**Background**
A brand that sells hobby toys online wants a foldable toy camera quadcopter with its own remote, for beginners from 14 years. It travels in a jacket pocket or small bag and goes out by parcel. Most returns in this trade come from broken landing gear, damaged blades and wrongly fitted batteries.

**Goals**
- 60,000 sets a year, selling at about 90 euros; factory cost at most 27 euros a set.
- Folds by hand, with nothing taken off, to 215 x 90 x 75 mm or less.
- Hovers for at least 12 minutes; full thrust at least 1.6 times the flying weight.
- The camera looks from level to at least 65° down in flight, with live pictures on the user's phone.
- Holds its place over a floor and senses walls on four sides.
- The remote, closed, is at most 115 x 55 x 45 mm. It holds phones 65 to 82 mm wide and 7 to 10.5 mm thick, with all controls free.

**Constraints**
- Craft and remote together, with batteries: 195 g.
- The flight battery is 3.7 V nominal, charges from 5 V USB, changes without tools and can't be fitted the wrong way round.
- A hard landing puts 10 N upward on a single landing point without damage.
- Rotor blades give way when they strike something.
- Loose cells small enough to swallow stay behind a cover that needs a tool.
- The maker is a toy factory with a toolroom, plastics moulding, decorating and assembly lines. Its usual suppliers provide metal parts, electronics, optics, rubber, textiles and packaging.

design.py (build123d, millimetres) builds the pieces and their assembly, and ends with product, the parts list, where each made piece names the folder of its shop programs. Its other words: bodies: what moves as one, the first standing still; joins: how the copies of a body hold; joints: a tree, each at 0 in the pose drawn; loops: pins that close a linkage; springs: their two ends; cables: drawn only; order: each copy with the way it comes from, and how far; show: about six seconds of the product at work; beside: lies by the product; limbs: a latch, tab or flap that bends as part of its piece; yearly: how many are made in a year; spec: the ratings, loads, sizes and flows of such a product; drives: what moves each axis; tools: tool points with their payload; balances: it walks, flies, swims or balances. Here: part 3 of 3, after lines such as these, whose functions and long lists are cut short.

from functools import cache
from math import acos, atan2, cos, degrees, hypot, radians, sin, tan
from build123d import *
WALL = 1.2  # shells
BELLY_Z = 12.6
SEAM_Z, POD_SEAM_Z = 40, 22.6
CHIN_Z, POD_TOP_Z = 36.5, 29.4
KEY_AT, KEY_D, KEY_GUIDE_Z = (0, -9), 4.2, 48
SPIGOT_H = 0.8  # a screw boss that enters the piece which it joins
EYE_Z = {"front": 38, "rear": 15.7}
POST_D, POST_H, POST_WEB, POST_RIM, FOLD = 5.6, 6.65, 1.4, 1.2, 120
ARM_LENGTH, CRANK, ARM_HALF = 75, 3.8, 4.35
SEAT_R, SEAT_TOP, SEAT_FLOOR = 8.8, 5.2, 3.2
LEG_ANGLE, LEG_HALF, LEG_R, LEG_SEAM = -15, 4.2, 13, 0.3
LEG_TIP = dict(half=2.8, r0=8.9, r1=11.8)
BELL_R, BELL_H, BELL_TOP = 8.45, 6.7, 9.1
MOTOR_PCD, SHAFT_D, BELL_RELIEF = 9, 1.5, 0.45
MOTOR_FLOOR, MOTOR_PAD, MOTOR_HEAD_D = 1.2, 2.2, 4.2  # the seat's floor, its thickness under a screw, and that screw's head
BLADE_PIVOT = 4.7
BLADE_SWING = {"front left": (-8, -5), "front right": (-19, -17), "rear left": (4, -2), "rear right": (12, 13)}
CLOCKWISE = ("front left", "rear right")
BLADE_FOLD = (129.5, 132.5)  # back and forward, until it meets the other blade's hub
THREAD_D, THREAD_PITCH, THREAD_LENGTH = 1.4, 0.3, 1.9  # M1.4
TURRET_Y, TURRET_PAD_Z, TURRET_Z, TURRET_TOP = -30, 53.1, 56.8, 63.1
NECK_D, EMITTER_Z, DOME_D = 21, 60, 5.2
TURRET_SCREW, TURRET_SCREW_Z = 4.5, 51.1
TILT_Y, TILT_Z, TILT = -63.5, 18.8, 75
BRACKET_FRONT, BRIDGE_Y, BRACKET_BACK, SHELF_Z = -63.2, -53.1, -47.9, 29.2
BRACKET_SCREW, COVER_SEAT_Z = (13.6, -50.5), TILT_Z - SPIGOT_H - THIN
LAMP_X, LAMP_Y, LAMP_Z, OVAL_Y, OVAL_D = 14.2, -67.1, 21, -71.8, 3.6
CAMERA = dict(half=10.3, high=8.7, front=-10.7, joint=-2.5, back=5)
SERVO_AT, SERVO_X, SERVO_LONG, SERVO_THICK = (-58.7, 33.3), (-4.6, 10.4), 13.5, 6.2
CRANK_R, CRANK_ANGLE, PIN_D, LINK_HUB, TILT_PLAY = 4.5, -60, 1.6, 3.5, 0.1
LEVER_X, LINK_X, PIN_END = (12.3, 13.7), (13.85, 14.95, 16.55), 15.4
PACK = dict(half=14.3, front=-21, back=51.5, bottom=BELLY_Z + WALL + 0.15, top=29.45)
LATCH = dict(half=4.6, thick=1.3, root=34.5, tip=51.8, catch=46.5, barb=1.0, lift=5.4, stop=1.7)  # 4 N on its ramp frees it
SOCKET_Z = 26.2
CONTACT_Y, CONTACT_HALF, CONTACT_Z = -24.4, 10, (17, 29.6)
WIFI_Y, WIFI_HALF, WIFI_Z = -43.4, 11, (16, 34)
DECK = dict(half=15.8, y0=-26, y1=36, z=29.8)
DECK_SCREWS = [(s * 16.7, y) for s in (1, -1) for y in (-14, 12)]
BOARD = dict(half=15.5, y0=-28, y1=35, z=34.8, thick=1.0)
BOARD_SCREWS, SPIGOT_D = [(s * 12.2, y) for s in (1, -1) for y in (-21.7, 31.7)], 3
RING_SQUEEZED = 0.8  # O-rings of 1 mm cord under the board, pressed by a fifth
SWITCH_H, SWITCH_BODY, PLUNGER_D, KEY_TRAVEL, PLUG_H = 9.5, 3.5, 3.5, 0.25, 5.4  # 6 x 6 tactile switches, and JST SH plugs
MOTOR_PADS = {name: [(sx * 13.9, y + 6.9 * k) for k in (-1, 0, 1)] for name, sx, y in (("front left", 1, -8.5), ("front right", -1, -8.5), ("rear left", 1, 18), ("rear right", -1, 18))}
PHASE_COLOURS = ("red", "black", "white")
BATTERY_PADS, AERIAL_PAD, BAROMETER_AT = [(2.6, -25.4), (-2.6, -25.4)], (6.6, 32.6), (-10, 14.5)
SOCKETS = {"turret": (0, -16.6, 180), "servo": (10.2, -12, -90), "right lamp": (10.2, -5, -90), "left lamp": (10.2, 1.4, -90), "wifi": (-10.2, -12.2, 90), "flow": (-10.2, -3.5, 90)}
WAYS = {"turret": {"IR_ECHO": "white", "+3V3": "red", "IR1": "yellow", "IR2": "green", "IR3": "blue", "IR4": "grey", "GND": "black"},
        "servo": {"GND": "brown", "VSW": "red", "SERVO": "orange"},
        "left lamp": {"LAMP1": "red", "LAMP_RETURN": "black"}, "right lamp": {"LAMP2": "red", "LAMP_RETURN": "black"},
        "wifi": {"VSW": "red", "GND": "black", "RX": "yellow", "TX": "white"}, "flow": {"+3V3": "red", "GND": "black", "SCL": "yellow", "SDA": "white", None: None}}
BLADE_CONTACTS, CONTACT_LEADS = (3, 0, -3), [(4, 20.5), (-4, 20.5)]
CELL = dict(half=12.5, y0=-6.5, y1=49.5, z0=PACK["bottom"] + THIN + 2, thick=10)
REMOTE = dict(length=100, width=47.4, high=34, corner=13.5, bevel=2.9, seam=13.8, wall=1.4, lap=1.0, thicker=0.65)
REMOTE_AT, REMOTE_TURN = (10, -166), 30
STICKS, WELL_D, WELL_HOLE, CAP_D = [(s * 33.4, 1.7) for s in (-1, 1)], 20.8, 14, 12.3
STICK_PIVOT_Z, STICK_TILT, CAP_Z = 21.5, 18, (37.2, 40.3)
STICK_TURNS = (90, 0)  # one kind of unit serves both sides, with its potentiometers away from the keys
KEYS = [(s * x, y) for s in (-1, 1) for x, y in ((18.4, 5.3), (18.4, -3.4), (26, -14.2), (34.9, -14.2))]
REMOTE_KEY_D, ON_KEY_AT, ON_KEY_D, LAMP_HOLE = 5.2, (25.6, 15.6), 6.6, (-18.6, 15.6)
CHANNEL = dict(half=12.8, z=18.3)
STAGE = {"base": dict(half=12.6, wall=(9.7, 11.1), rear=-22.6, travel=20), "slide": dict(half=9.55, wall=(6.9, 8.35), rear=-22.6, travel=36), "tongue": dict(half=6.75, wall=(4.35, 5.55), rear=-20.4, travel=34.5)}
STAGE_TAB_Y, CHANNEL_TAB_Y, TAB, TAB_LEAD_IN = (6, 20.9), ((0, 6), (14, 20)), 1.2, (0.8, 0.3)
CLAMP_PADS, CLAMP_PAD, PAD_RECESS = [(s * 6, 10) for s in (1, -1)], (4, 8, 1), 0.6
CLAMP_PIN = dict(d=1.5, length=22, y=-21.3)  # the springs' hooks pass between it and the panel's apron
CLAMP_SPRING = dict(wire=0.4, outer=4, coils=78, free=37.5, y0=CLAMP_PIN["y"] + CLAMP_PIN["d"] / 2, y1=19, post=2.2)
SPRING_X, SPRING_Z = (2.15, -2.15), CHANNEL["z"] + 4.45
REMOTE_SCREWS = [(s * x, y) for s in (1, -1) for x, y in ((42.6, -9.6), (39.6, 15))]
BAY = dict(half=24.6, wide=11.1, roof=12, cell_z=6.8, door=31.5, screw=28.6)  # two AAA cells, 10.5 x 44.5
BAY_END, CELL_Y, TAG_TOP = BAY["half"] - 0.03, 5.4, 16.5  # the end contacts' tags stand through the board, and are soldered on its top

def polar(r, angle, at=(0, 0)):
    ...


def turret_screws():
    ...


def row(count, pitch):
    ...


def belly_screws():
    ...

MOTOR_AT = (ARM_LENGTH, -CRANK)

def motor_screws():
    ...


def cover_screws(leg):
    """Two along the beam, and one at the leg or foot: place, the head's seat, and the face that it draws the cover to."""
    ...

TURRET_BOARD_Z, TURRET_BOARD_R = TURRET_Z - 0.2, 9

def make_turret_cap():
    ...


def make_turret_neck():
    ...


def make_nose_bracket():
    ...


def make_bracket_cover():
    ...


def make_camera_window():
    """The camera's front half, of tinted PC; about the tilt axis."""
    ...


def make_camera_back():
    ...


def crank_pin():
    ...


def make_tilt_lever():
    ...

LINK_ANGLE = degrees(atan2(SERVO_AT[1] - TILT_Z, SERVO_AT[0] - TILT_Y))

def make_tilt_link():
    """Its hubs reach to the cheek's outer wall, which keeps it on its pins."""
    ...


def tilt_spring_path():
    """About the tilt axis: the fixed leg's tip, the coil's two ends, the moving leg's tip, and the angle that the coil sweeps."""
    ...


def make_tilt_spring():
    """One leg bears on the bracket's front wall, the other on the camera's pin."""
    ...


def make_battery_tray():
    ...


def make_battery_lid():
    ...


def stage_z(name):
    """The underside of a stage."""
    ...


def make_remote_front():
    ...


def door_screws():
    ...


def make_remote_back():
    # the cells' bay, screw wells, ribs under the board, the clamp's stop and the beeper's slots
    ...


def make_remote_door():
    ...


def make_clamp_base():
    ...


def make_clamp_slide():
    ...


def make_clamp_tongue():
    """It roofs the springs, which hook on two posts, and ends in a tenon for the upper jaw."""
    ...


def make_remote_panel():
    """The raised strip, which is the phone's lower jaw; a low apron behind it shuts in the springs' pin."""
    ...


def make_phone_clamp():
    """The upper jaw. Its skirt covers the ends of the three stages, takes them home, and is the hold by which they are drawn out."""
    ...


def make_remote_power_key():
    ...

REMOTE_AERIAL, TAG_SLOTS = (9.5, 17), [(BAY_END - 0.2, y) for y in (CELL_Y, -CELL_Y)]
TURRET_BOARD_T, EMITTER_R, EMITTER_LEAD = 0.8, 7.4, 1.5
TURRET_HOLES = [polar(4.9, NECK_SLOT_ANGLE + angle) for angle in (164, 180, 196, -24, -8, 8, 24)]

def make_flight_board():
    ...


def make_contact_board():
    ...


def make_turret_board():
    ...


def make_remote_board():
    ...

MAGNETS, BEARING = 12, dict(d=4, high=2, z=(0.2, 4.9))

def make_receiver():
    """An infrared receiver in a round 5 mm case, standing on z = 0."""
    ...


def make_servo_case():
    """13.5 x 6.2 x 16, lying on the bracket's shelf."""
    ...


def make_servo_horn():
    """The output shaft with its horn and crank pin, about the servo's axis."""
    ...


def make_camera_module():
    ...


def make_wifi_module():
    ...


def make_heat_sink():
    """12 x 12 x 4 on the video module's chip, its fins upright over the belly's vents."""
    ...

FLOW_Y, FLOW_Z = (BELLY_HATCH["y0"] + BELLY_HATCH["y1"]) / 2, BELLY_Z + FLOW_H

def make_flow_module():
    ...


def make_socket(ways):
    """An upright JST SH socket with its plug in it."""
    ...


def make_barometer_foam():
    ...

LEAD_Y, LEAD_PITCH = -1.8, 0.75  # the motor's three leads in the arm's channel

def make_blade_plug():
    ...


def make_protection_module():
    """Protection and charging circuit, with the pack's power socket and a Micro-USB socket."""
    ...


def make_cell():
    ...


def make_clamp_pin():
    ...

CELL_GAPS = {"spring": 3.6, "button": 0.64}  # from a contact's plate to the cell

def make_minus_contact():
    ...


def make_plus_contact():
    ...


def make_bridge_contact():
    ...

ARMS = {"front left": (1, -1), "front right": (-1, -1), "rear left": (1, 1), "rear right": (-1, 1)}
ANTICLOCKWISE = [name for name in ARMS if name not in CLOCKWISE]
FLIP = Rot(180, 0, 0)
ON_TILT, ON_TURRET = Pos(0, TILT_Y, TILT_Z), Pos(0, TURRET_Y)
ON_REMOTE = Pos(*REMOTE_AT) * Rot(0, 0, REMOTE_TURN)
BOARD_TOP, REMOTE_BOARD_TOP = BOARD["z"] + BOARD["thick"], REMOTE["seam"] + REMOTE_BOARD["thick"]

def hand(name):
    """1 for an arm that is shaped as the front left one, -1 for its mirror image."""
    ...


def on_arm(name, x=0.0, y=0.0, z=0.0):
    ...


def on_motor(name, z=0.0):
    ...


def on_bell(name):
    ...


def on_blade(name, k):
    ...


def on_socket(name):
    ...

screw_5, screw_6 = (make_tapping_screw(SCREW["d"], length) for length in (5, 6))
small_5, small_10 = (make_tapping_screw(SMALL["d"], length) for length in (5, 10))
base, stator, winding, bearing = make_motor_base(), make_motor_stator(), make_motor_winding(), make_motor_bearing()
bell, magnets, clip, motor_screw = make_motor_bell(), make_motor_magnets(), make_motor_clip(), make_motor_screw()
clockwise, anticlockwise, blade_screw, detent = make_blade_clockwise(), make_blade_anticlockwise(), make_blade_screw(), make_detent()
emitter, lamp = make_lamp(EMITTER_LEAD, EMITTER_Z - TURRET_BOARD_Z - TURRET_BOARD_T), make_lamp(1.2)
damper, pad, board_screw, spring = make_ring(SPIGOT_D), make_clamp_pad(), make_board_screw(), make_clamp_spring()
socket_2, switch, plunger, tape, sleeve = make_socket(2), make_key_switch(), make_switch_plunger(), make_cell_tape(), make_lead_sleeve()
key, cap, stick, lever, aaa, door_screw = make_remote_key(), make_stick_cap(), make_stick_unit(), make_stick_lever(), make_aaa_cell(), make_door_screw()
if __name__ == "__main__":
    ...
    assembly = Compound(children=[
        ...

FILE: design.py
        *[on_arm(name, *at, seat) * FLIP * small_5 for name in ARMS for at, seat, _ in cover_screws("front" in name)],  # Cover screw
        *[on_arm(name, 38, LEAD_Y) * sleeve for name in ARMS],  # Lead sleeve
        *[on_motor(name) * base for name in ARMS],  # Motor base
        *[on_motor(name) * stator for name in ARMS],  # Motor stator
        *[on_motor(name) * winding for name in ARMS],  # Motor winding
        *[on_motor(name, z) * bearing for name in ARMS for z in BEARING["z"]],  # Motor bearing
        *[on_bell(name) * bell for name in ARMS],  # Motor bell
        *[on_bell(name) * magnets for name in ARMS],  # Motor magnets
        *[on_bell(name) * clip for name in ARMS],  # Motor clip
        *[on_arm(name, *at, SEAT_FLOOR - MOTOR_PAD) * FLIP * motor_screw for name in ARMS for at in motor_screws()],  # Motor screw
        *[on_blade(name, k) * clockwise for name in CLOCKWISE for k in (0, 1)],  # Blade clockwise
        *[on_blade(name, k) * anticlockwise for name in ANTICLOCKWISE for k in (0, 1)],  # Blade anticlockwise
        *[on_blade(name, k) * blade_screw for name in ARMS for k in (0, 1)],  # Blade screw
        ON_TURRET * make_turret_cap(),  # Turret cap-1
        ON_TURRET * make_turret_neck(),  # Turret neck-1
        ON_TURRET * Pos(0, 0, TURRET_BOARD_Z) * make_turret_board(),  # Turret board-1
        ON_TURRET * Pos(0, 0, TURRET_BOARD_Z + TURRET_BOARD_T) * make_receiver(),  # Infrared receiver-1
        *[ON_TURRET * Rot(0, 0, a) * Pos(0, -EMITTER_R, EMITTER_Z) * Rot(90, 0, 0) * emitter for a in (0, 90, 180, 270)],  # Infrared emitter
        *[Pos(*at, TURRET_SCREW_Z) * FLIP * small_10 for at in turret_screws()],  # Turret screw
        make_nose_bracket(),  # Nose bracket-1
        make_bracket_cover(),  # Bracket cover-1
        *[Pos(s * BRACKET_SCREW[0], BRACKET_SCREW[1], CHIN_Z + WALL + SPIGOT_H) * screw_5 for s in (1, -1)],  # Bracket screw
        *[Pos(s * BRACKET_SCREW[0], BRACKET_SCREW[1], COVER_SEAT_Z) * FLIP * screw_5 for s in (1, -1)],  # Bracket screw
        *[Pos(s * LAMP_X, LAMP_Y, LAMP_Z) * Rot(90, 0, 0) * lamp for s in (1, -1)],  # Lamp
        ON_TILT * make_camera_back(),  # Camera back-1
        ON_TILT * make_camera_window(),  # Camera window-1
        ON_TILT * make_camera_module(),  # Camera module-1
        ON_TILT * make_tilt_lever(),  # Tilt lever-1
        ON_TILT * Pos(0, *crank_pin()) * Rot(LINK_ANGLE, 0, 0) * make_tilt_link(),  # Tilt link-1
        ON_TILT * make_tilt_spring(),  # Tilt spring-1
        make_servo_case(),  # Servo case-1
        Pos(0, *SERVO_AT) * make_servo_horn(),  # Servo horn-1
        Pos(0, 0, BOARD["z"]) * make_flight_board(),  # Flight board-1
        *[Pos(*at, BOARD["z"] - RING_SQUEEZED / 2) * damper for at in BOARD_SCREWS],  # Board damper
        *[Pos(*at, BOARD_TOP) * board_screw for at in BOARD_SCREWS],  # Board screw
        *[Pos(*at, DECK["z"] + WALL) * screw_5 for at in DECK_SCREWS],  # Deck screw
        *[Pos(*at, BELLY_Z - WALL) * FLIP * screw_5 for at in belly_screws()],  # Belly screw
        Pos(*KEY_AT, BOARD_TOP) * switch,  # Power switch-1
        Pos(*KEY_AT, BOARD_TOP) * plunger,  # Power plunger-1
        on_socket("turret") * make_socket(7),  # Turret plug-1
        on_socket("servo") * make_socket(3),  # Servo plug-1
        on_socket("wifi") * make_socket(4),  # Module plug-1
        on_socket("flow") * make_socket(5),  # Sensor plug-1
        *[on_socket(name) * socket_2 for name in ("left lamp", "right lamp")],  # Lamp plug
        Pos(*BAROMETER_AT, BOARD_TOP) * make_barometer_foam(),  # Barometer foam-1
        Pos(0, CONTACT_Y) * Rot(-90, 0, 0) * make_contact_board(),  # Contact board-1
        make_blade_plug(),  # Battery plug-1
        make_wifi_module(),  # Video module-1
        make_heat_sink(),  # Heat sink-1
        make_flow_module(),  # Flow sensor-1
        make_battery_tray(),  # Battery tray-1
        make_battery_lid(),  # Battery lid-1
        make_cell(),  # Battery cell-1
        *[Pos(x, 0) * tape for x in (8.5, -8.5)],  # Cell tape
        make_protection_module(),  # Protection module-1
        ON_REMOTE * make_remote_back(),  # Remote back-1
        ON_REMOTE * make_remote_front(),  # Remote front-1
        ON_REMOTE * make_remote_door(),  # Remote door-1
        ON_REMOTE * make_remote_panel(),  # Remote panel-1
        ON_REMOTE * make_phone_clamp(),  # Phone clamp-1
        ON_REMOTE * make_clamp_base(),  # Clamp base-1
        ON_REMOTE * make_clamp_slide(),  # Clamp slide-1
        ON_REMOTE * make_clamp_tongue(),  # Clamp tongue-1
        ON_REMOTE * Pos(0, CLAMP_PIN["y"], SPRING_Z) * make_clamp_pin(),  # Clamp pin-1
        *[ON_REMOTE * Pos(*at, CHANNEL["z"] - PAD_RECESS) * pad for at in CLAMP_PADS],  # Clamp pad
        *[ON_REMOTE * Pos(x, CLAMP_SPRING["y0"], SPRING_Z) * Rot(-90, 0, 0) * spring for x in SPRING_X],  # Clamp spring
        ON_REMOTE * Pos(0, 0, REMOTE["seam"]) * make_remote_board(),  # Remote board-1

        *[ON_REMOTE * Pos(*at) * key for at in KEYS],  # Remote key
        ON_REMOTE * Pos(*ON_KEY_AT) * make_remote_power_key(),  # Remote power key-1
        *[ON_REMOTE * Pos(*at, REMOTE_BOARD_TOP) * switch for at in (*KEYS, ON_KEY_AT)],  # Key switch
        *[ON_REMOTE * Pos(*at, REMOTE_BOARD_TOP) * plunger for at in (*KEYS, ON_KEY_AT)],  # Key plunger
        *[ON_REMOTE * Pos(*at) * Rot(0, 0, turn) * stick for at, turn in zip(STICKS, STICK_TURNS)],  # Stick unit
        *[ON_REMOTE * Pos(*at, STICK_PIVOT_Z) * lever for at in STICKS],  # Stick lever
        *[ON_REMOTE * Pos(*at) * cap for at in STICKS],  # Stick cap
        *[ON_REMOTE * Rot(0, 0, a) * Pos(0.3 + CELL_GAPS["spring"] - BAY_END, CELL_Y, BAY["cell_z"]) * Rot(0, 90, 0) * aaa for a in (0, 180)],  # Remote cell
        ON_REMOTE * Pos(BAY_END, 0) * make_plus_contact(),  # Plus contact-1
        ON_REMOTE * Pos(BAY_END, 0) * make_minus_contact(),  # Minus contact-1
        ON_REMOTE * Rot(0, 0, 180) * Pos(BAY_END, 0) * make_bridge_contact(),  # Bridge contact-1
        *[ON_REMOTE * Pos(*at, REMOTE["seam"] - 1.3) * FLIP * screw_6 for at in REMOTE_SCREWS],  # Remote screw
        *[ON_REMOTE * Pos(*at) * FLIP * door_screw for at in door_screws()],  # Door screw
    ])


# ---- The product

def spot(place, x=0.0, y=0.0, z=0.0):
    return [round(v, 3) for v in (place * Pos(x, y, z)).position]


def copies(name, numbers):
    return [f"{name}-{k}" for k in numbers]


def arm_copies(name):
    """The copies that belong to one arm, by kind."""
    k = list(ARMS).index(name) + 1
    each = lambda piece, n, k=k: copies(piece, range(n * (k - 1) + 1, n * k + 1))
    kind, same = ("Blade clockwise", CLOCKWISE) if name in CLOCKWISE else ("Blade anticlockwise", ANTICLOCKWISE)
    return dict(arm=f"{name.capitalize()} arm-1", cover=f"{name.capitalize()} cover-1", detent=f"Detent-{k}", sleeve=f"Lead sleeve-{k}", cover_screws=each("Cover screw", 3), motor_screws=each("Motor screw", 3),
                stator=[f"Motor base-{k}", f"Motor stator-{k}", f"Motor winding-{k}", *each("Motor bearing", 2)], rotor=[f"Motor bell-{k}", f"Motor magnets-{k}", f"Motor clip-{k}"],
                blades=each(kind, 2, same.index(name) + 1), blade_screws=each("Blade screw", 2))


def made(name, material, finish, **more):
    return {name: {"folder": name.lower().replace(" ", "_"), "material": material, "finish": finish, **more}}


def bought(name, what, finish, material, grams, **more):
    return {name: {"bought": what, "finish": finish, "material": material, "grams": grams, **more}}


def tapped(points, z0, z1, d, pitch):
    return [{"male": False, "d": d, "pitch": pitch, "from": [*at, z1], "to": [*at, z0]} for at in points]


GREY, BLACK, YELLOW, CHARCOAL = "#8f9296 paint", "#141416 plastic", "#e8ee0c plastic", "#26272b plastic"
MOTOR = "brushless outrunner motor 1403, 4000 rpm/V, 3.7 V, 3 A"
SERVO, STICK = "micro servo 2 g, 13.5 x 6.2 x 16, 3.7 V, 0.015 N m, with potentiometer and horn", "thumb stick unit 16 x 16 x 11.2, two 10k potentiometers, spring centred"
UP, DOWN = [0, 0, 1], [0, 0, -1]
OF = {name: arm_copies(name) for name in ARMS}
PARKED = {"front left rotor": -77, "front right rotor": -100, "rear left rotor": 77, "rear right rotor": 88}  # blades along the arms
UP_FACE, DOWN_FACE = ([round(v, 5) for v in (*polar(way, REMOTE_TURN + 90), 0)] for way in (1, -1))
LINK_PINS = [[LINK_X[0], *polar(CRANK_R, CRANK_ANGLE, at)] for at in (SERVO_AT, (TILT_Y, TILT_Z))]

PIECES = {name: piece for group in (
    *(made(name, "ABS", GREY) for name in ("Lower shell", "Upper shell", *(f"{arm.capitalize()} {part}" for arm in ARMS for part in ("arm", "cover")))),
    *(made(name, "ABS", "#8f9296 plastic") for name in ("Belly cover", "Power key", "Battery tray", "Battery lid", "Deck")),
    *(made(name, "ABS", BLACK) for name in ("Visor", "Turret cap", "Turret neck", "Nose bracket", "Bracket cover", "Camera back", "Remote panel", "Clamp base", "Clamp tongue")),
    *(made(name, "ABS", CHARCOAL) for name in ("Remote back", "Remote front", "Remote door", "Phone clamp", "Remote key", "Remote power key", "Stick cap")),
    *(made(name, "PP", YELLOW) for name in ("Blade clockwise", "Blade anticlockwise")),
    *(made(name, "acetal (POM)", "white plastic") for name in ("Tilt lever", "Tilt link")),
    *(made(name, "FR4", "green") for name in ("Flight board", "Contact board", "Turret board", "Remote board")),
    made("Camera window", "PC", "#1b1b20 plastic"),
    made("Detent", "acetal (POM)", "black plastic", flexible=True),
    made("Clamp slide", "acetal (POM)", BLACK),
    made("Blade screw", "cold-heading steel C10C", "blackened steel", threads=[{"male": True, "d": THREAD_D, "pitch": THREAD_PITCH, "from": [0, 0, -THREAD_PITCH], "to": [0, 0, -THREAD_LENGTH]}]),
    made("Clamp spring", "spring steel", "blackened steel"),
    made("Tilt spring", "stainless steel 304", "stainless steel", flexible=True),
    *({name: {"bought": "TAPPING 1.7x5"}} for name in ("Hinge screw", "Nose screw", "Bracket screw", "Deck screw", "Belly screw")),
    {"Remote screw": {"bought": "TAPPING 1.7x6"}, "Cover screw": {"bought": "TAPPING 1.4x5"}, "Turret screw": {"bought": "TAPPING 1.4x10"},
     "Board damper": {"bought": "ORING 3x1"}, "Remote cell": {"bought": "CELL AAA"}},
    bought("Board screw", "washer-head tapping screw 1.4 x 4", "blackened steel", "steel", 0.1, threads=[{"male": True, "d": 1.4, "pitch": -0.63, "from": [0, 0, 0], "to": [0, 0, -4]}]),
    bought("Motor screw", "washer-head machine screw M1.6 x 4 with a dry nylon patch", "zinc steel", "steel", 0.1, threads=[{"male": True, "d": 1.6, "pitch": 0.35, "from": [0, 0, 0], "to": [0, 0, -4]}]),
    bought("Clamp pin", "steel pin 1.5 x 22", "steel", "steel", 0.3),
    bought("Clamp pad", "self-adhesive EVA foam pad 4 x 8 x 1", "black foam", "foam", 0.01),
    bought("Heat sink", "finned heat sink 12 x 12 x 4 with thermal tape", "aluminium", "aluminium", 0.8),
    bought("Door screw", "countersunk tapping screw 1.7 x 5", "blackened steel", "steel", 0.1, threads=[{"male": True, "d": 1.7, "pitch": -0.765, "from": [0, 0, -0.8], "to": [0, 0, -5]}]),
    bought("Motor base", MOTOR, "black paint", "aluminium", 0.8, threads=tapped([polar(MOTOR_PCD / 2, a) for a in (0, 120, 240)], 1.9, 0, 1.6, 0.35)),
    bought("Motor stator", MOTOR, "#2f4a3a paint", "steel", 1.4),
    bought("Motor winding", MOTOR, "copper", "copper", 1.1),
    bought("Motor bearing", MOTOR, "steel", "steel", 0.12),
    bought("Motor bell", MOTOR, "chrome", "steel", 2.3, threads=tapped([(s * BLADE_PIVOT, 0) for s in (1, -1)], BELL_TOP - 1.9, BELL_TOP - BELL_RELIEF, THREAD_D, THREAD_PITCH)),
    bought("Motor magnets", MOTOR, "nickel", "NdFeB", 0.9),
    bought("Motor clip", MOTOR, "blackened steel", "steel", 0.02),
    bought("Servo case", SERVO, "black plastic", "plastic", 1.9),
    bought("Servo horn", SERVO, "white plastic", "plastic", 0.1),
    bought("Camera module", "camera module 0.3 MP, 3.3 V, with lens and flat cable", "black plastic", "plastic", 0.8),
    bought("Video module", "Wi-Fi video module 2.4 GHz, 3.7 V 1 W", "#1d4f9c plastic", "FR4", 1.6),
    bought("Flow sensor", "optical flow sensor module 3.3 V, with lens", "#1d4f9c plastic", "FR4", 0.7),
    bought("Infrared emitter", "infrared LED 3 mm, 940 nm, 20 mA, 0.03 W, leads formed", "#24202c plastic", "epoxy", 0.1),
    bought("Infrared receiver", "infrared receiver 38 kHz, 3.3 V, 0.002 W, round 5 mm case", "black plastic", "epoxy", 0.3),
    bought("Lamp", "white LED 3 mm, 20 mA, smoked lens, with leads", "#3a3a40 plastic", "epoxy", 0.1),
    *(bought(f"{name} {part}", "tactile switch 6 x 6 x 9.5, 50 mA, 1.6 N spring return", finish, "plastic", grams) for name in ("Power", "Key") for part, finish, grams in (("switch", "steel", 0.2), ("plunger", "black plastic", 0.08))),
    bought("Lead sleeve", "heat-shrink cable sleeve, adhesive lined", "black rubber", "polyolefin", 0.02),
    *(bought(name, f"JST SH socket with keyed plug, {ways} ways, 1 A", "white plastic", "plastic", 0.03 * ways) for name, ways in (("Turret plug", 7), ("Servo plug", 3), ("Module plug", 4), ("Sensor plug", 5), ("Lamp plug", 2))),
    bought("Barometer foam", "open-cell foam cap, self-adhesive", "black foam", "foam", 0.01),
    bought("Battery plug", "battery blade plug, two poles and a key, 15 A", "black plastic", "plastic", 0.5),
    bought("Battery cell", "lithium polymer pouch cell 102556, 3.7 V 1500 mAh 15C, with thermistor", "aluminium", "aluminium", 28),
    bought("Cell tape", "double-sided foam tape 2 mm", "black foam", "foam", 0.05),
    bought("Protection module", "1S protection and Micro-USB charging module, 15 A, with blade socket and thermistor input", "green plastic", "FR4", 1.8),
    bought("Stick unit", STICK, "steel", "plastic", 3),
    bought("Stick lever", STICK, "black plastic", "plastic", 0.3),
    *(bought(name, f"AAA battery contact, {kind}, nickel-plated spring steel", "nickel", "spring steel", 0.3, flexible=True) for name, kind in (("Plus contact", "button"), ("Minus contact", "spring"), ("Bridge contact", "spring and button"))),
) for name, piece in group.items()}

BODIES = {"frame": ["Lower shell-1"]}
JOINTS = []
# An arm is held open and folded by its detent, whose leaf the eye bends aside between two notches
for name, of in OF.items():
    side = name.split()[1]
    first = [f"{name} rotor"] + ([f"rear {side} rotor"] if "front" in name else [])
    after = {**{joint: PARKED[joint] for joint in first}, **({f"rear {side} fold": FOLD} if "front" in name else {})}
    BODIES[f"{name} arm"] = [of["arm"], of["cover"], of["sleeve"], *of["cover_screws"], *of["motor_screws"], *of["stator"]]
    BODIES[f"{name} rotor"] = [*of["rotor"], *of["blade_screws"]]
    JOINTS += [{"name": f"{name} fold", "type": "hinge", "on": "frame", "moves": f"{name} arm", "at": spot(on_arm(name)), "axis": [0, 0, hand(name)], "range": [0, FOLD], "after": after, "holds_by": [of["detent"], of["arm"]]},
               {"name": f"{name} rotor", "type": "hinge", "on": f"{name} arm", "moves": f"{name} rotor", "at": spot(on_motor(name)), "axis": UP}]
    for k, blade in enumerate(of["blades"]):
        BODIES[f"{name} blade {k + 1}"] = [blade]
        JOINTS.append({"name": f"{name} blade {k + 1}", "type": "hinge", "on": f"{name} rotor", "moves": f"{name} blade {k + 1}", "at": spot(on_blade(name, k)), "axis": UP,
                       "range": [limit - BLADE_SWING[name][k] for limit in ((-BLADE_FOLD[1], BLADE_FOLD[0]) if name in CLOCKWISE else (-BLADE_FOLD[0], BLADE_FOLD[1]))]})
BODIES |= {"horn": ["Servo horn-1"], "link": ["Tilt link-1"], "camera": ["Camera back-1", "Camera window-1", "Camera module-1", "Tilt lever-1"],
           "battery": ["Battery tray-1", "Battery lid-1", "Battery cell-1", "Cell tape-1", "Cell tape-2", "Protection module-1"],
           "left stick": ["Stick lever-1", "Stick cap-1"], "right stick": ["Stick lever-2", "Stick cap-2"],
           "clamp base": ["Clamp base-1", "Remote panel-1", "Clamp pin-1"], "clamp slide": ["Clamp slide-1"], "phone clamp": ["Clamp tongue-1", "Phone clamp-1"]}
JOINTS += [{"name": "servo", "type": "hinge", "on": "frame", "moves": "horn", "at": [LEVER_X[0], *SERVO_AT], "axis": [1, 0, 0], "range": [0, TILT]},
           {"name": "link", "type": "hinge", "on": "horn", "moves": "link", "at": LINK_PINS[0], "axis": [1, 0, 0]},
           {"name": "camera tilt", "type": "hinge", "on": "frame", "moves": "camera", "at": [0, TILT_Y, TILT_Z], "axis": [1, 0, 0]},
           {"name": "battery", "type": "slide", "on": "frame", "moves": "battery", "at": [0, 0, POD_SEAM_Z], "axis": [0, 1, 0], "range": [0, 74], "comes_out": True, "after": {"latch": LATCH["lift"]}},
           # a stick tilts on two axes of a gimbal and does not turn about its stem
           *({"name": f"{side} stick", "type": "ball", "on": "frame", "moves": f"{side} stick", "at": spot(ON_REMOTE, *at, STICK_PIVOT_Z), "axis": UP, "range": [-STICK_TILT, STICK_TILT],
              "holds_by": [f"Stick unit-{k + 1}", f"Stick lever-{k + 1}"]} for k, (side, at) in enumerate(zip(("left", "right"), STICKS))),
           *({"name": name, "type": "slide", "on": on, "moves": name, "at": spot(ON_REMOTE, 0, STAGE_TAB_Y[0], stage_z(stage)), "axis": UP_FACE, "range": [0, STAGE[stage]["travel"]], **more}
             for stage, name, on, more in (("base", "clamp base", "frame", {"holds_by": ["Clamp pad-1", "Clamp base-1"]}), ("slide", "clamp slide", "clamp base", {}), ("tongue", "phone clamp", "clamp slide", {})))]
PUSH_KEYS = {"power key": (["Power key-1", "Power plunger-1"], "Power switch-1", [*KEY_AT, BOARD_TOP]),
             **{f"remote key {k}": ([f"Remote key-{k}" if at in KEYS else "Remote power key-1", f"Key plunger-{k}"], f"Key switch-{k}", spot(ON_REMOTE, *at, REMOTE_BOARD_TOP))
                for k, at in enumerate((*KEYS, ON_KEY_AT), 1)}}
# A key of the remote moves with its plunger, but is a loose piece that the case shuts in
for name, (moving, fixed, at) in PUSH_KEYS.items():
    BODIES[name] = moving
    JOINTS.append({"name": name, "type": "slide", "on": "frame", "moves": name, "at": at, "axis": DOWN, "range": [0, KEY_TRAVEL], "holds_by": [fixed, moving[1]]})


def put(names, way=None, travel=20, **more):
    return {"put": [names] if isinstance(names, str) else list(names), **({"from": way, "travel": travel} if way else {}), **more}


def group(name, *steps):
    return {"group": name, "steps": list(steps)}


# Blade and motor screws have a dry locking patch, since liquid locker cracks ABS. Motor and battery leads are soldered to the flight board
# from above, by its colour marks, and the other leads plugged in before the upper shell goes on; the order has no step for these
ORDER = [
    put("Lower shell-1"),
    group("nose pod", put("Nose bracket-1"), put(["Lamp-1", "Lamp-2"], DOWN),
          group("camera", put("Camera back-1"), put("Camera module-1", [0, -1, 0]), put("Camera window-1", [0, -1, 0]), put("Tilt lever-1", [1, 0, 0]), put("Tilt link-1", [1, 0, 0]), put("Tilt spring-1", [-1, 0, 0])),
          put("@camera", DOWN, 30), put("Bracket cover-1", DOWN), put(copies("Bracket screw", (3, 4)), DOWN), put(["Servo case-1", "Servo horn-1"], path=[[-1.7, 0, 0], [0, 0, 20]])),
    put("@nose pod", DOWN, 30), put(copies("Bracket screw", (1, 2)), UP),
    group("belly", put("Belly cover-1"), put("Flow sensor-1", UP)), put("@belly", DOWN), put(copies("Belly screw", (1, 2)), DOWN),
    group("contacts", put("Contact board-1"), put("Battery plug-1", [0, 1, 0])), put("@contacts", UP, 40), group("video", put("Video module-1"), put("Heat sink-1", [0, 1, 0])), put("@video", UP, 40),
    put("Deck-1", UP), put(copies("Deck screw", range(1, 5)), UP), put(copies("Board damper", range(1, 5)), UP),
    group("flight board", put("Flight board-1"), put(["Power switch-1", "Power plunger-1"], UP), put(["Turret plug-1", "Servo plug-1", "Module plug-1", "Sensor plug-1", *copies("Lamp plug", (1, 2)), "Barometer foam-1"], UP), put("Power key-1", UP)),
    put("@flight board", UP), put(copies("Board screw", range(1, 5)), UP), put(copies("Detent", range(1, 5)), UP, 30),
    *(step for name, of in OF.items() for step in (
        group(f"{name} arm", put(of["arm"]), put(of["stator"] + of["rotor"], UP), put(of["motor_screws"], DOWN), put(of["sleeve"], DOWN), put(of["cover"], DOWN), put(of["cover_screws"], DOWN)), put(f"@{name} arm", UP, 50))),
    put("Visor-1", UP),
    group("roof", put("Upper shell-1"), put("Turret neck-1", UP), group("turret board", put("Turret board-1"), put(["Infrared receiver-1", *copies("Infrared emitter", range(1, 5))], UP)),
          put("@turret board", UP), put("Turret cap-1", UP), put(copies("Turret screw", (1, 2)), DOWN, 40)),
    put("@roof", UP, 40), put([*copies("Hinge screw", range(1, 5)), *copies("Nose screw", (1, 2))], DOWN, 30),
    put([blade for of in OF.values() for blade in of["blades"]], UP), put(copies("Blade screw", range(1, 9)), UP),
    group("battery", put("Battery tray-1"), put(copies("Cell tape", (1, 2)), UP), put(["Battery cell-1", "Protection module-1"], UP), put("Battery lid-1", UP)), put("@battery", [0, 1, 0], 80),
    group("remote", put("Remote front-1"), put(copies("Clamp pad", (1, 2)), UP, 30),
          group("clamp", put("Clamp base-1"), put("Clamp slide-1", DOWN_FACE, 50),
                group("tongue", put("Clamp tongue-1"), put(copies("Clamp spring", (1, 2)), DOWN)), put("@tongue", DOWN_FACE, 50),
                put("Clamp pin-1", DOWN_FACE), put("Remote panel-1", UP), put("Phone clamp-1", UP)),
          put("@clamp", UP_FACE, 50), put([*copies("Remote key", range(1, 9)), "Remote power key-1"], DOWN, 30),
          group("remote back", put("Remote back-1"), put(["Plus contact-1", "Minus contact-1", "Bridge contact-1"], DOWN),
                group("remote board", put("Remote board-1"), *(put([f"Key switch-{k}", f"Key plunger-{k}"], UP) for k in range(1, 10)),
                      put(["Stick unit-1", "Stick lever-1"], UP), put(["Stick unit-2", "Stick lever-2"], UP)), put("@remote board", UP)),
          put("@remote back", DOWN, 30), put(copies("Remote screw", range(1, 5)), DOWN), put(copies("Remote cell", (1, 2)), DOWN),
          put("Remote door-1", DOWN), put(copies("Door screw", (1, 2)), DOWN), put(copies("Stick cap", (1, 2)), UP)),
    put("@remote", UP, 40),
]

JOINS = [
    *([part, "Flight board-1", "solder"] for part in ("Power switch-1", "Turret plug-1", "Servo plug-1", "Module plug-1", "Sensor plug-1", *copies("Lamp plug", (1, 2)))),
    *([part, "Turret board-1", "solder"] for part in ("Infrared receiver-1", *copies("Infrared emitter", range(1, 5)))),
    *([part, "Remote board-1", "solder"] for part in (*copies("Key switch", range(1, 10)), "Stick unit-1", "Stick unit-2", "Plus contact-1", "Minus contact-1")),
    ["Battery plug-1", "Contact board-1", "solder"], ["Barometer foam-1", "Flight board-1", "glue"], ["Flow sensor-1", "Belly cover-1", "glue"], ["Video module-1", "Lower shell-1", "glue"],
    ["Heat sink-1", "Video module-1", "glue"], ["Power key-1", "Power plunger-1", "press"], ["Lamp-1", "Nose bracket-1", "glue"], ["Lamp-2", "Nose bracket-1", "glue"],
    ["Camera module-1", "Camera back-1", "glue"], ["Camera window-1", "Camera back-1", "glue"],
    # a push fit: two flats carry the torque, and the link and the cheek keep the lever on
    ["Tilt lever-1", "Camera back-1", "press"],
    # a push fit: the key carries the leaf's force, and a pin of the upper shell keeps it down
    *([of["detent"], "Lower shell-1", "press"] for of in OF.values()),
    *([of["sleeve"], of["arm"], "glue"] for of in OF.values()), ["Protection module-1", "Battery tray-1", "glue"],
    ["Battery lid-1", "Battery tray-1", "weld"],  # ultrasonic; its energy director is left off
    *([tape, other, "glue"] for tape in copies("Cell tape", (1, 2)) for other in ("Battery tray-1", "Battery cell-1")),
    ["Remote panel-1", "Clamp base-1", "glue"], ["Phone clamp-1", "Clamp tongue-1", "glue"], *([pad, "Remote front-1", "glue"] for pad in copies("Clamp pad", (1, 2))),
    *([f"Stick cap-{k}", f"Stick lever-{k}", "glue"] for k in (1, 2)),
    # the contacts are pushed into slots of the bay, and their springs are drawn as the cells press them
    *([f"{kind} contact-1", "Remote back-1", "glue"] for kind in ("Plus", "Minus", "Bridge")),
]


def cable(d, finish, *corners):
    """A cable through corners (body, point), each rounded to 4 d where the straights allow. At a corner without a body it lies free."""
    points, through = [Vector(at) for _, at in corners], []
    legs = [b - a for a, b in zip(points, points[1:])]
    wanted = [0, *(max(4 * d * tan(radians(u.get_angle(v)) / 2), 2 * d) for u, v in zip(legs, legs[1:])), 0]
    share = [min(1, leg.length / (a + b + 1e-6)) for leg, a, b in zip(legs, wanted, wanted[1:])]
    back = [0, *(length * min(a, b) for length, a, b in zip(wanted[1:], share, share[1:])), 0]
    for k, leg in enumerate(legs):
        way = leg.normalized()
        ends = [(corners[k][0], points[k] + way * back[k]), (corners[k + 1][0], points[k + 1] - way * back[k + 1])]
        if leg.length - back[k] - back[k + 1] < d:
            del ends[0 if k == len(legs) - 1 else 1]
        through += [[body, [round(v, 2) for v in at], [round(v, 3) for v in way]] for body, at in ends if body]
    return {"d": d, "finish": f"{finish} plastic", "through": through}


def harness(d, socket, z, *corners):
    """The wires of a socket side by side from pin 1 on, through corners (point, step from wire to wire), and from the height z down into its plug."""
    x, y, turn = SOCKETS[socket]
    colours = [colour for colour in WAYS[socket].values() if colour]
    middle = polar((len(colours) - len(WAYS[socket])) / 2, turn, (x, y))
    corners = [*corners, *(((*middle, high), (*polar(1, turn), 0)) for high in (z, BOARD_TOP + PLUG_H))]
    return [cable(d, colour, *(("frame", Vector(at) + Vector(step) * k) for at, step in corners)) for k, colour in zip(row(len(colours), 1), colours)]


def phase_lead(name, k):
    """From the winding down through the seat, along the arm, round the hinge's eye and on to its pad.
    The leads lie free on the eye. As the arm folds they unwind from it, and the 10 mm that this frees slides into a loop over the board."""
    (sx, sy), arm, (x, y), step = ARMS[name], f"{name} arm", MOTOR_PADS[name][k], LEAD_PITCH * (k - 1)
    well, (out, up) = ARM_LENGTH - 5.4, ((0, 1.55), (0.65, 1.92), (0, 2.3))[k]
    z = EYE_Z[name.split()[0]] + up
    inside = [(well, step - CRANK, SEAT_FLOOR + 2.4), (well, step - CRANK, 0), *((along_arm, step + LEAD_Y, high) for along_arm, high in ((63, 0), (34, 0), (24, 2.3), (16, 2.3))),
              (8.6, LEAD_Y + out, up), (*polar(5.2 + out, 0), up)]
    round_eye = [(*polar(r + out, angle), up) for r, angle in ((5.2, 40), (5.8, 80), (6.2, 115))]
    if "front" in name:
        in_body = [(sx * (14.6 + step), sy * (27.4 - out), z), (sx * (14.6 + step), y - 6, 42.4 + 0.4 * k), (x, y, 42.4 + 0.4 * k)]
    else:
        in_body = [(sx * 16.5, 27.2 + step, z), (sx * 16.3, 29.4 + step, 37), (sx * 12, 29.4 + step, 42), (x, y, 41.4)]
    return cable(0.7, PHASE_COLOURS[k], *((arm, spot(on_arm(name, *p))) for p in inside), *((None, spot(on_arm(name, *p))) for p in round_eye), *(("frame", p) for p in (*in_body, (x, y, BOARD_TOP))))


def lamp_leads(side):
    """Up inside a cheek and through the chin, each lamp to a plug of its own."""
    socket, x, y, top = ("left lamp", 14.3, -61.2, 42.6) if side > 0 else ("right lamp", -13.4, -58.8, 46)
    return harness(0.5, socket, 46.6, ((side * LAMP_X, LAMP_Y + 1.2, LAMP_Z), (2.54, 0, 0)), ((side * LAMP_X, -63.8, 22.8), (2, 0, 0)), ((x, y, 28), (0.7, 0, 0)), ((x, y, top), (0.7, 0, 0)),
                   ((12.4 + 0.6 * side, -40, 46.6), (0.6, 0, 0)))


def turret_wire(k):
    """From hole k + 1 down through the neck to pin k + 1, with a loop toward the nose so that the upper shell can be lifted to unplug it."""
    (u, v), (x, y, turn), pin = TURRET_HOLES[k], SOCKETS["turret"], row(len(TURRET_HOLES), 1)[k]
    under = lambda share, z: (share * u, TURRET_Y + share * v, z)
    end = polar(pin, turn, (x, y))
    x = 0.6 * end[0]
    return cable(0.5, list(WAYS["turret"].values())[k], *(("frame", p) for p in (under(1, TURRET_BOARD_Z), under(0.8, 54.6), under(0.8, 49), (x, -40, 49.4), (x, -54, 49.4), (x, -54, 45.3), (x, -24, 45.3),
                                                                                (*end, 45.3), (*end, BOARD_TOP + PLUG_H))))


def on_remote(d, finish, *points):
    return cable(d, finish, *(("frame", spot(ON_REMOTE, *p)) for p in points))


ACROSS, LENGTHWISE = (0.6, 0, 0), (0, 0.6, 0)

# Rails
#   VBAT  3.7 V, 13 A: cell, protection module, blade plug, contact board, two 20 AWG leads, the flight board's main switch
#   VSW   3.7 V, 13 A: VBAT through two P-channel FETs, on only while the regulator's enable line is high; the inner plane, with all four drives, servo, lamps and video module
#   The power key carries under 1 mA: it starts the regulator, which the controller then holds on
#   +3V3  3.3 V, 0.2 A: AP2127 regulator; controller, gyro, barometer, radio, flow sensor and turret
#   Remote: two AAA cells, 3 V, 0.03 A, by the contacts' tags
# Loads
#   Each motor: 3 A, three half bridges (SiA449DJ and CSD16301Q2, both rated for 3 V at the gate) with an EFM8 that senses the back EMF, three 26 AWG leads through arm and hinge
#   A jammed rotor gives no back EMF, and its EFM8 then stops driving it
#   Servo: PWM from the controller, three wires through the chin; lamps: one low-side switch, two wires and a plug each
#   Turret: four emitter outputs and the echo input, seven wires through the neck
#   Camera: flat cable to the video module, which has four wires to the UART; flow sensor: four wires to I2C, in a five-way plug
#   The remote's stop key and the loss of its signal both cut the four throttles; the power key cuts VSW
CABLES = [
    *(phase_lead(name, k) for name in ARMS for k in range(3)),
    *(cable(1.5, colour, *(("frame", p) for p in ((x, CONTACT_Y, z), (x, -34.6, z), (pad[0], -34.6, 42), (*pad, 42), (*pad, BOARD_TOP))))
      for colour, (x, z), pad in zip(("red", "black"), CONTACT_LEADS, BATTERY_PADS)),
    *(cable(d, colour, *(("battery", p) for p in ((x, CELL["y0"], 26), (x, -9, 26), (x, -13.5, SOCKET_Z - 2)))) for d, colour, x in ((1.5, "red", 6), (1.5, "black", 2), (0.5, "white", -0.8), (0.5, "white", -1.8))),
    *(turret_wire(k) for k in range(len(TURRET_HOLES))),
    *harness(0.55, "servo", 44.4, ((SERVO_X[0], -58, SERVO_AT[1]), LENGTHWISE), ((-7, -58, SERVO_AT[1]), LENGTHWISE), ((-7, -58, 43.6), LENGTHWISE), ((8.4, -44, 43.6), ACROSS)),
    *lamp_leads(1), *lamp_leads(-1),
    *harness(0.55, "wifi", 44.4, ((5, WIFI_Y + 1.8, WIFI_Z[1]), (1, 0, 0)), ((5, WIFI_Y + 1.8, 40), (1, 0, 0)), ((-8, -37, 42), LENGTHWISE)),
    *harness(0.55, "flow", 46.4, ((-6, FLOW_Y, FLOW_Z + 2.4), (1, 0, 0)), ((-6, FLOW_Y, 21.5), (1, 0, 0)), ((-12.6, FLOW_Y, 30), ACROSS), ((-12.6, FLOW_Y + 2, 46.4), ACROSS)),
    # the camera's flat cable, with a loop for the tilt
    cable(0.25, "#c8892b", *(("camera", spot(ON_TILT, x, y, z)) for x, y, z in ((-3.2, -0.8, 0), (-5, 2, 0), (-5, 6.7, 0), (-5, 6.7, 3.5))),
          *(("frame", p) for p in ((-5, TILT_Y + 7.6, TILT_Z + 9.3), (-5, BRIDGE_Y - 0.3, TILT_Z + 9.3), (-5, BRIDGE_Y - 0.3, TILT_Z + 1.2), (-5, -50.5, TILT_Z + 1.2), (-9.5, -50.5, 32), (-9.5, -55, 32), (-9.5, -55, 39.2),
                                   (-5, WIFI_Y + 1.8, 39.2), (-5, WIFI_Y + 1.8, WIFI_Z[1])))),
    # quarter-wave aerials of the radio and of the video module
    cable(0.6, "white", *(("frame", p) for p in ((*AERIAL_PAD, BOARD_TOP), (*AERIAL_PAD, 40), (AERIAL_PAD[0], AERIAL_PAD[1] - 27, 40)))),
    cable(0.8, "grey", *(("frame", p) for p in ((8, WIFI_Y + 1, 28), (8, -38, 28), (16.6, -30, 27), (16.6, -18, 27)))),
    on_remote(0.5, "white", (*REMOTE_AERIAL, REMOTE_BOARD_TOP), (*REMOTE_AERIAL, 16.6), (17, 19.6, 16.6), (35, 19.6, 16.6)),
]

SPIN = {f"{name} rotor": (-1 if name in CLOCKWISE else 1) * 1080 for name in ARMS}
product = {
    "name": "Folding brushless camera quadcopter with remote",
    "yearly": 60000,
    "pieces": PIECES,
    "bodies": BODIES,
    "joins": JOINS,
    "joints": JOINTS,
    "loops": [{"between": ["link", "camera"], "at": LINK_PINS[1], "axis": [1, 0, 0]}],
    "limbs": [{"name": "latch", "of": "Battery tray-1", "box": [[-LATCH["half"] - 0.3, LATCH["root"], BELLY_Z - 1], [LATCH["half"] + 0.3, LATCH["tip"] + 0.5, PACK["bottom"] + LATCH["thick"] + 0.3]],
               "at": [0, LATCH["root"], PACK["bottom"] + LATCH["thick"] / 2], "axis": [1, 0, 0], "range": [0, LATCH["lift"]]}],
    "springs": [*({"copy": f"Clamp spring-{k}", "from": ["clamp base", spot(ON_REMOTE, x, CLAMP_SPRING["y0"], SPRING_Z)], "to": ["phone clamp", spot(ON_REMOTE, x, CLAMP_SPRING["y1"], SPRING_Z)]} for k, x in enumerate(SPRING_X, 1)),
                {"copy": "Tilt spring-1", "from": ["frame", spot(ON_TILT, *tilt_spring_path()[0])], "to": ["camera", spot(ON_TILT, *tilt_spring_path()[3])]}],
    "drives": [*({"joint": f"{name} rotor", "by": [of["stator"][1], of["rotor"][0]], "rated": 0.004, "peak": 0.006, "speed": 66000} for name, of in OF.items()),
               {"joint": "servo", "by": ["Servo case-1", "Servo horn-1"], "rated": 0.006, "peak": 0.015, "speed": 300}],
    "tools": [{"on": "Camera window-1", "at": [0, TILT_Y + CAMERA["front"], TILT_Z], "payload_kg": 0}],
    # at 3.7 V the rotors reach 11,000 rpm and lift 1.8 times the flying weight; hovering asks 3 mN m of each
    "balances": True,
    "cables": CABLES,
    "order": ORDER,
    "show": [{"move": {**SPIN, "servo": TILT, "left stick.tilt": 15, "clamp base": STAGE["base"]["travel"], "clamp slide": 28, "phone clamp": 28}, "seconds": 2, "steady": True},
             {"move": {**{joint: 2 * turn + PARKED[joint] for joint, turn in SPIN.items()}, "servo": 0, "left stick.tilt": 0, "clamp base": 0, "clamp slide": 0, "phone clamp": 0}, "seconds": 2, "steady": True},
             {"move": {"rear left fold": FOLD, "rear right fold": FOLD}, "seconds": 1},
             {"move": {"front left fold": FOLD, "front right fold": FOLD}, "seconds": 1}],
    "beside": ["Remote back-1"],
    # The loads are a hard landing on one foot, seven times the weight: a short knock, not a lasting load
    "spec": {"grams": 195, "volts": 3.7, "loads": [{"on": OF[name]["cover"], "newtons": 10, "way": UP, "at": [*spot(on_arm(name, *foot))[:2], 0]}
                                                   for name, foot in (("front left", polar(LEG_TIP["r1"] - 1, LEG_ANGLE, MOTOR_AT)), ("rear left", MOTOR_AT))]},
}
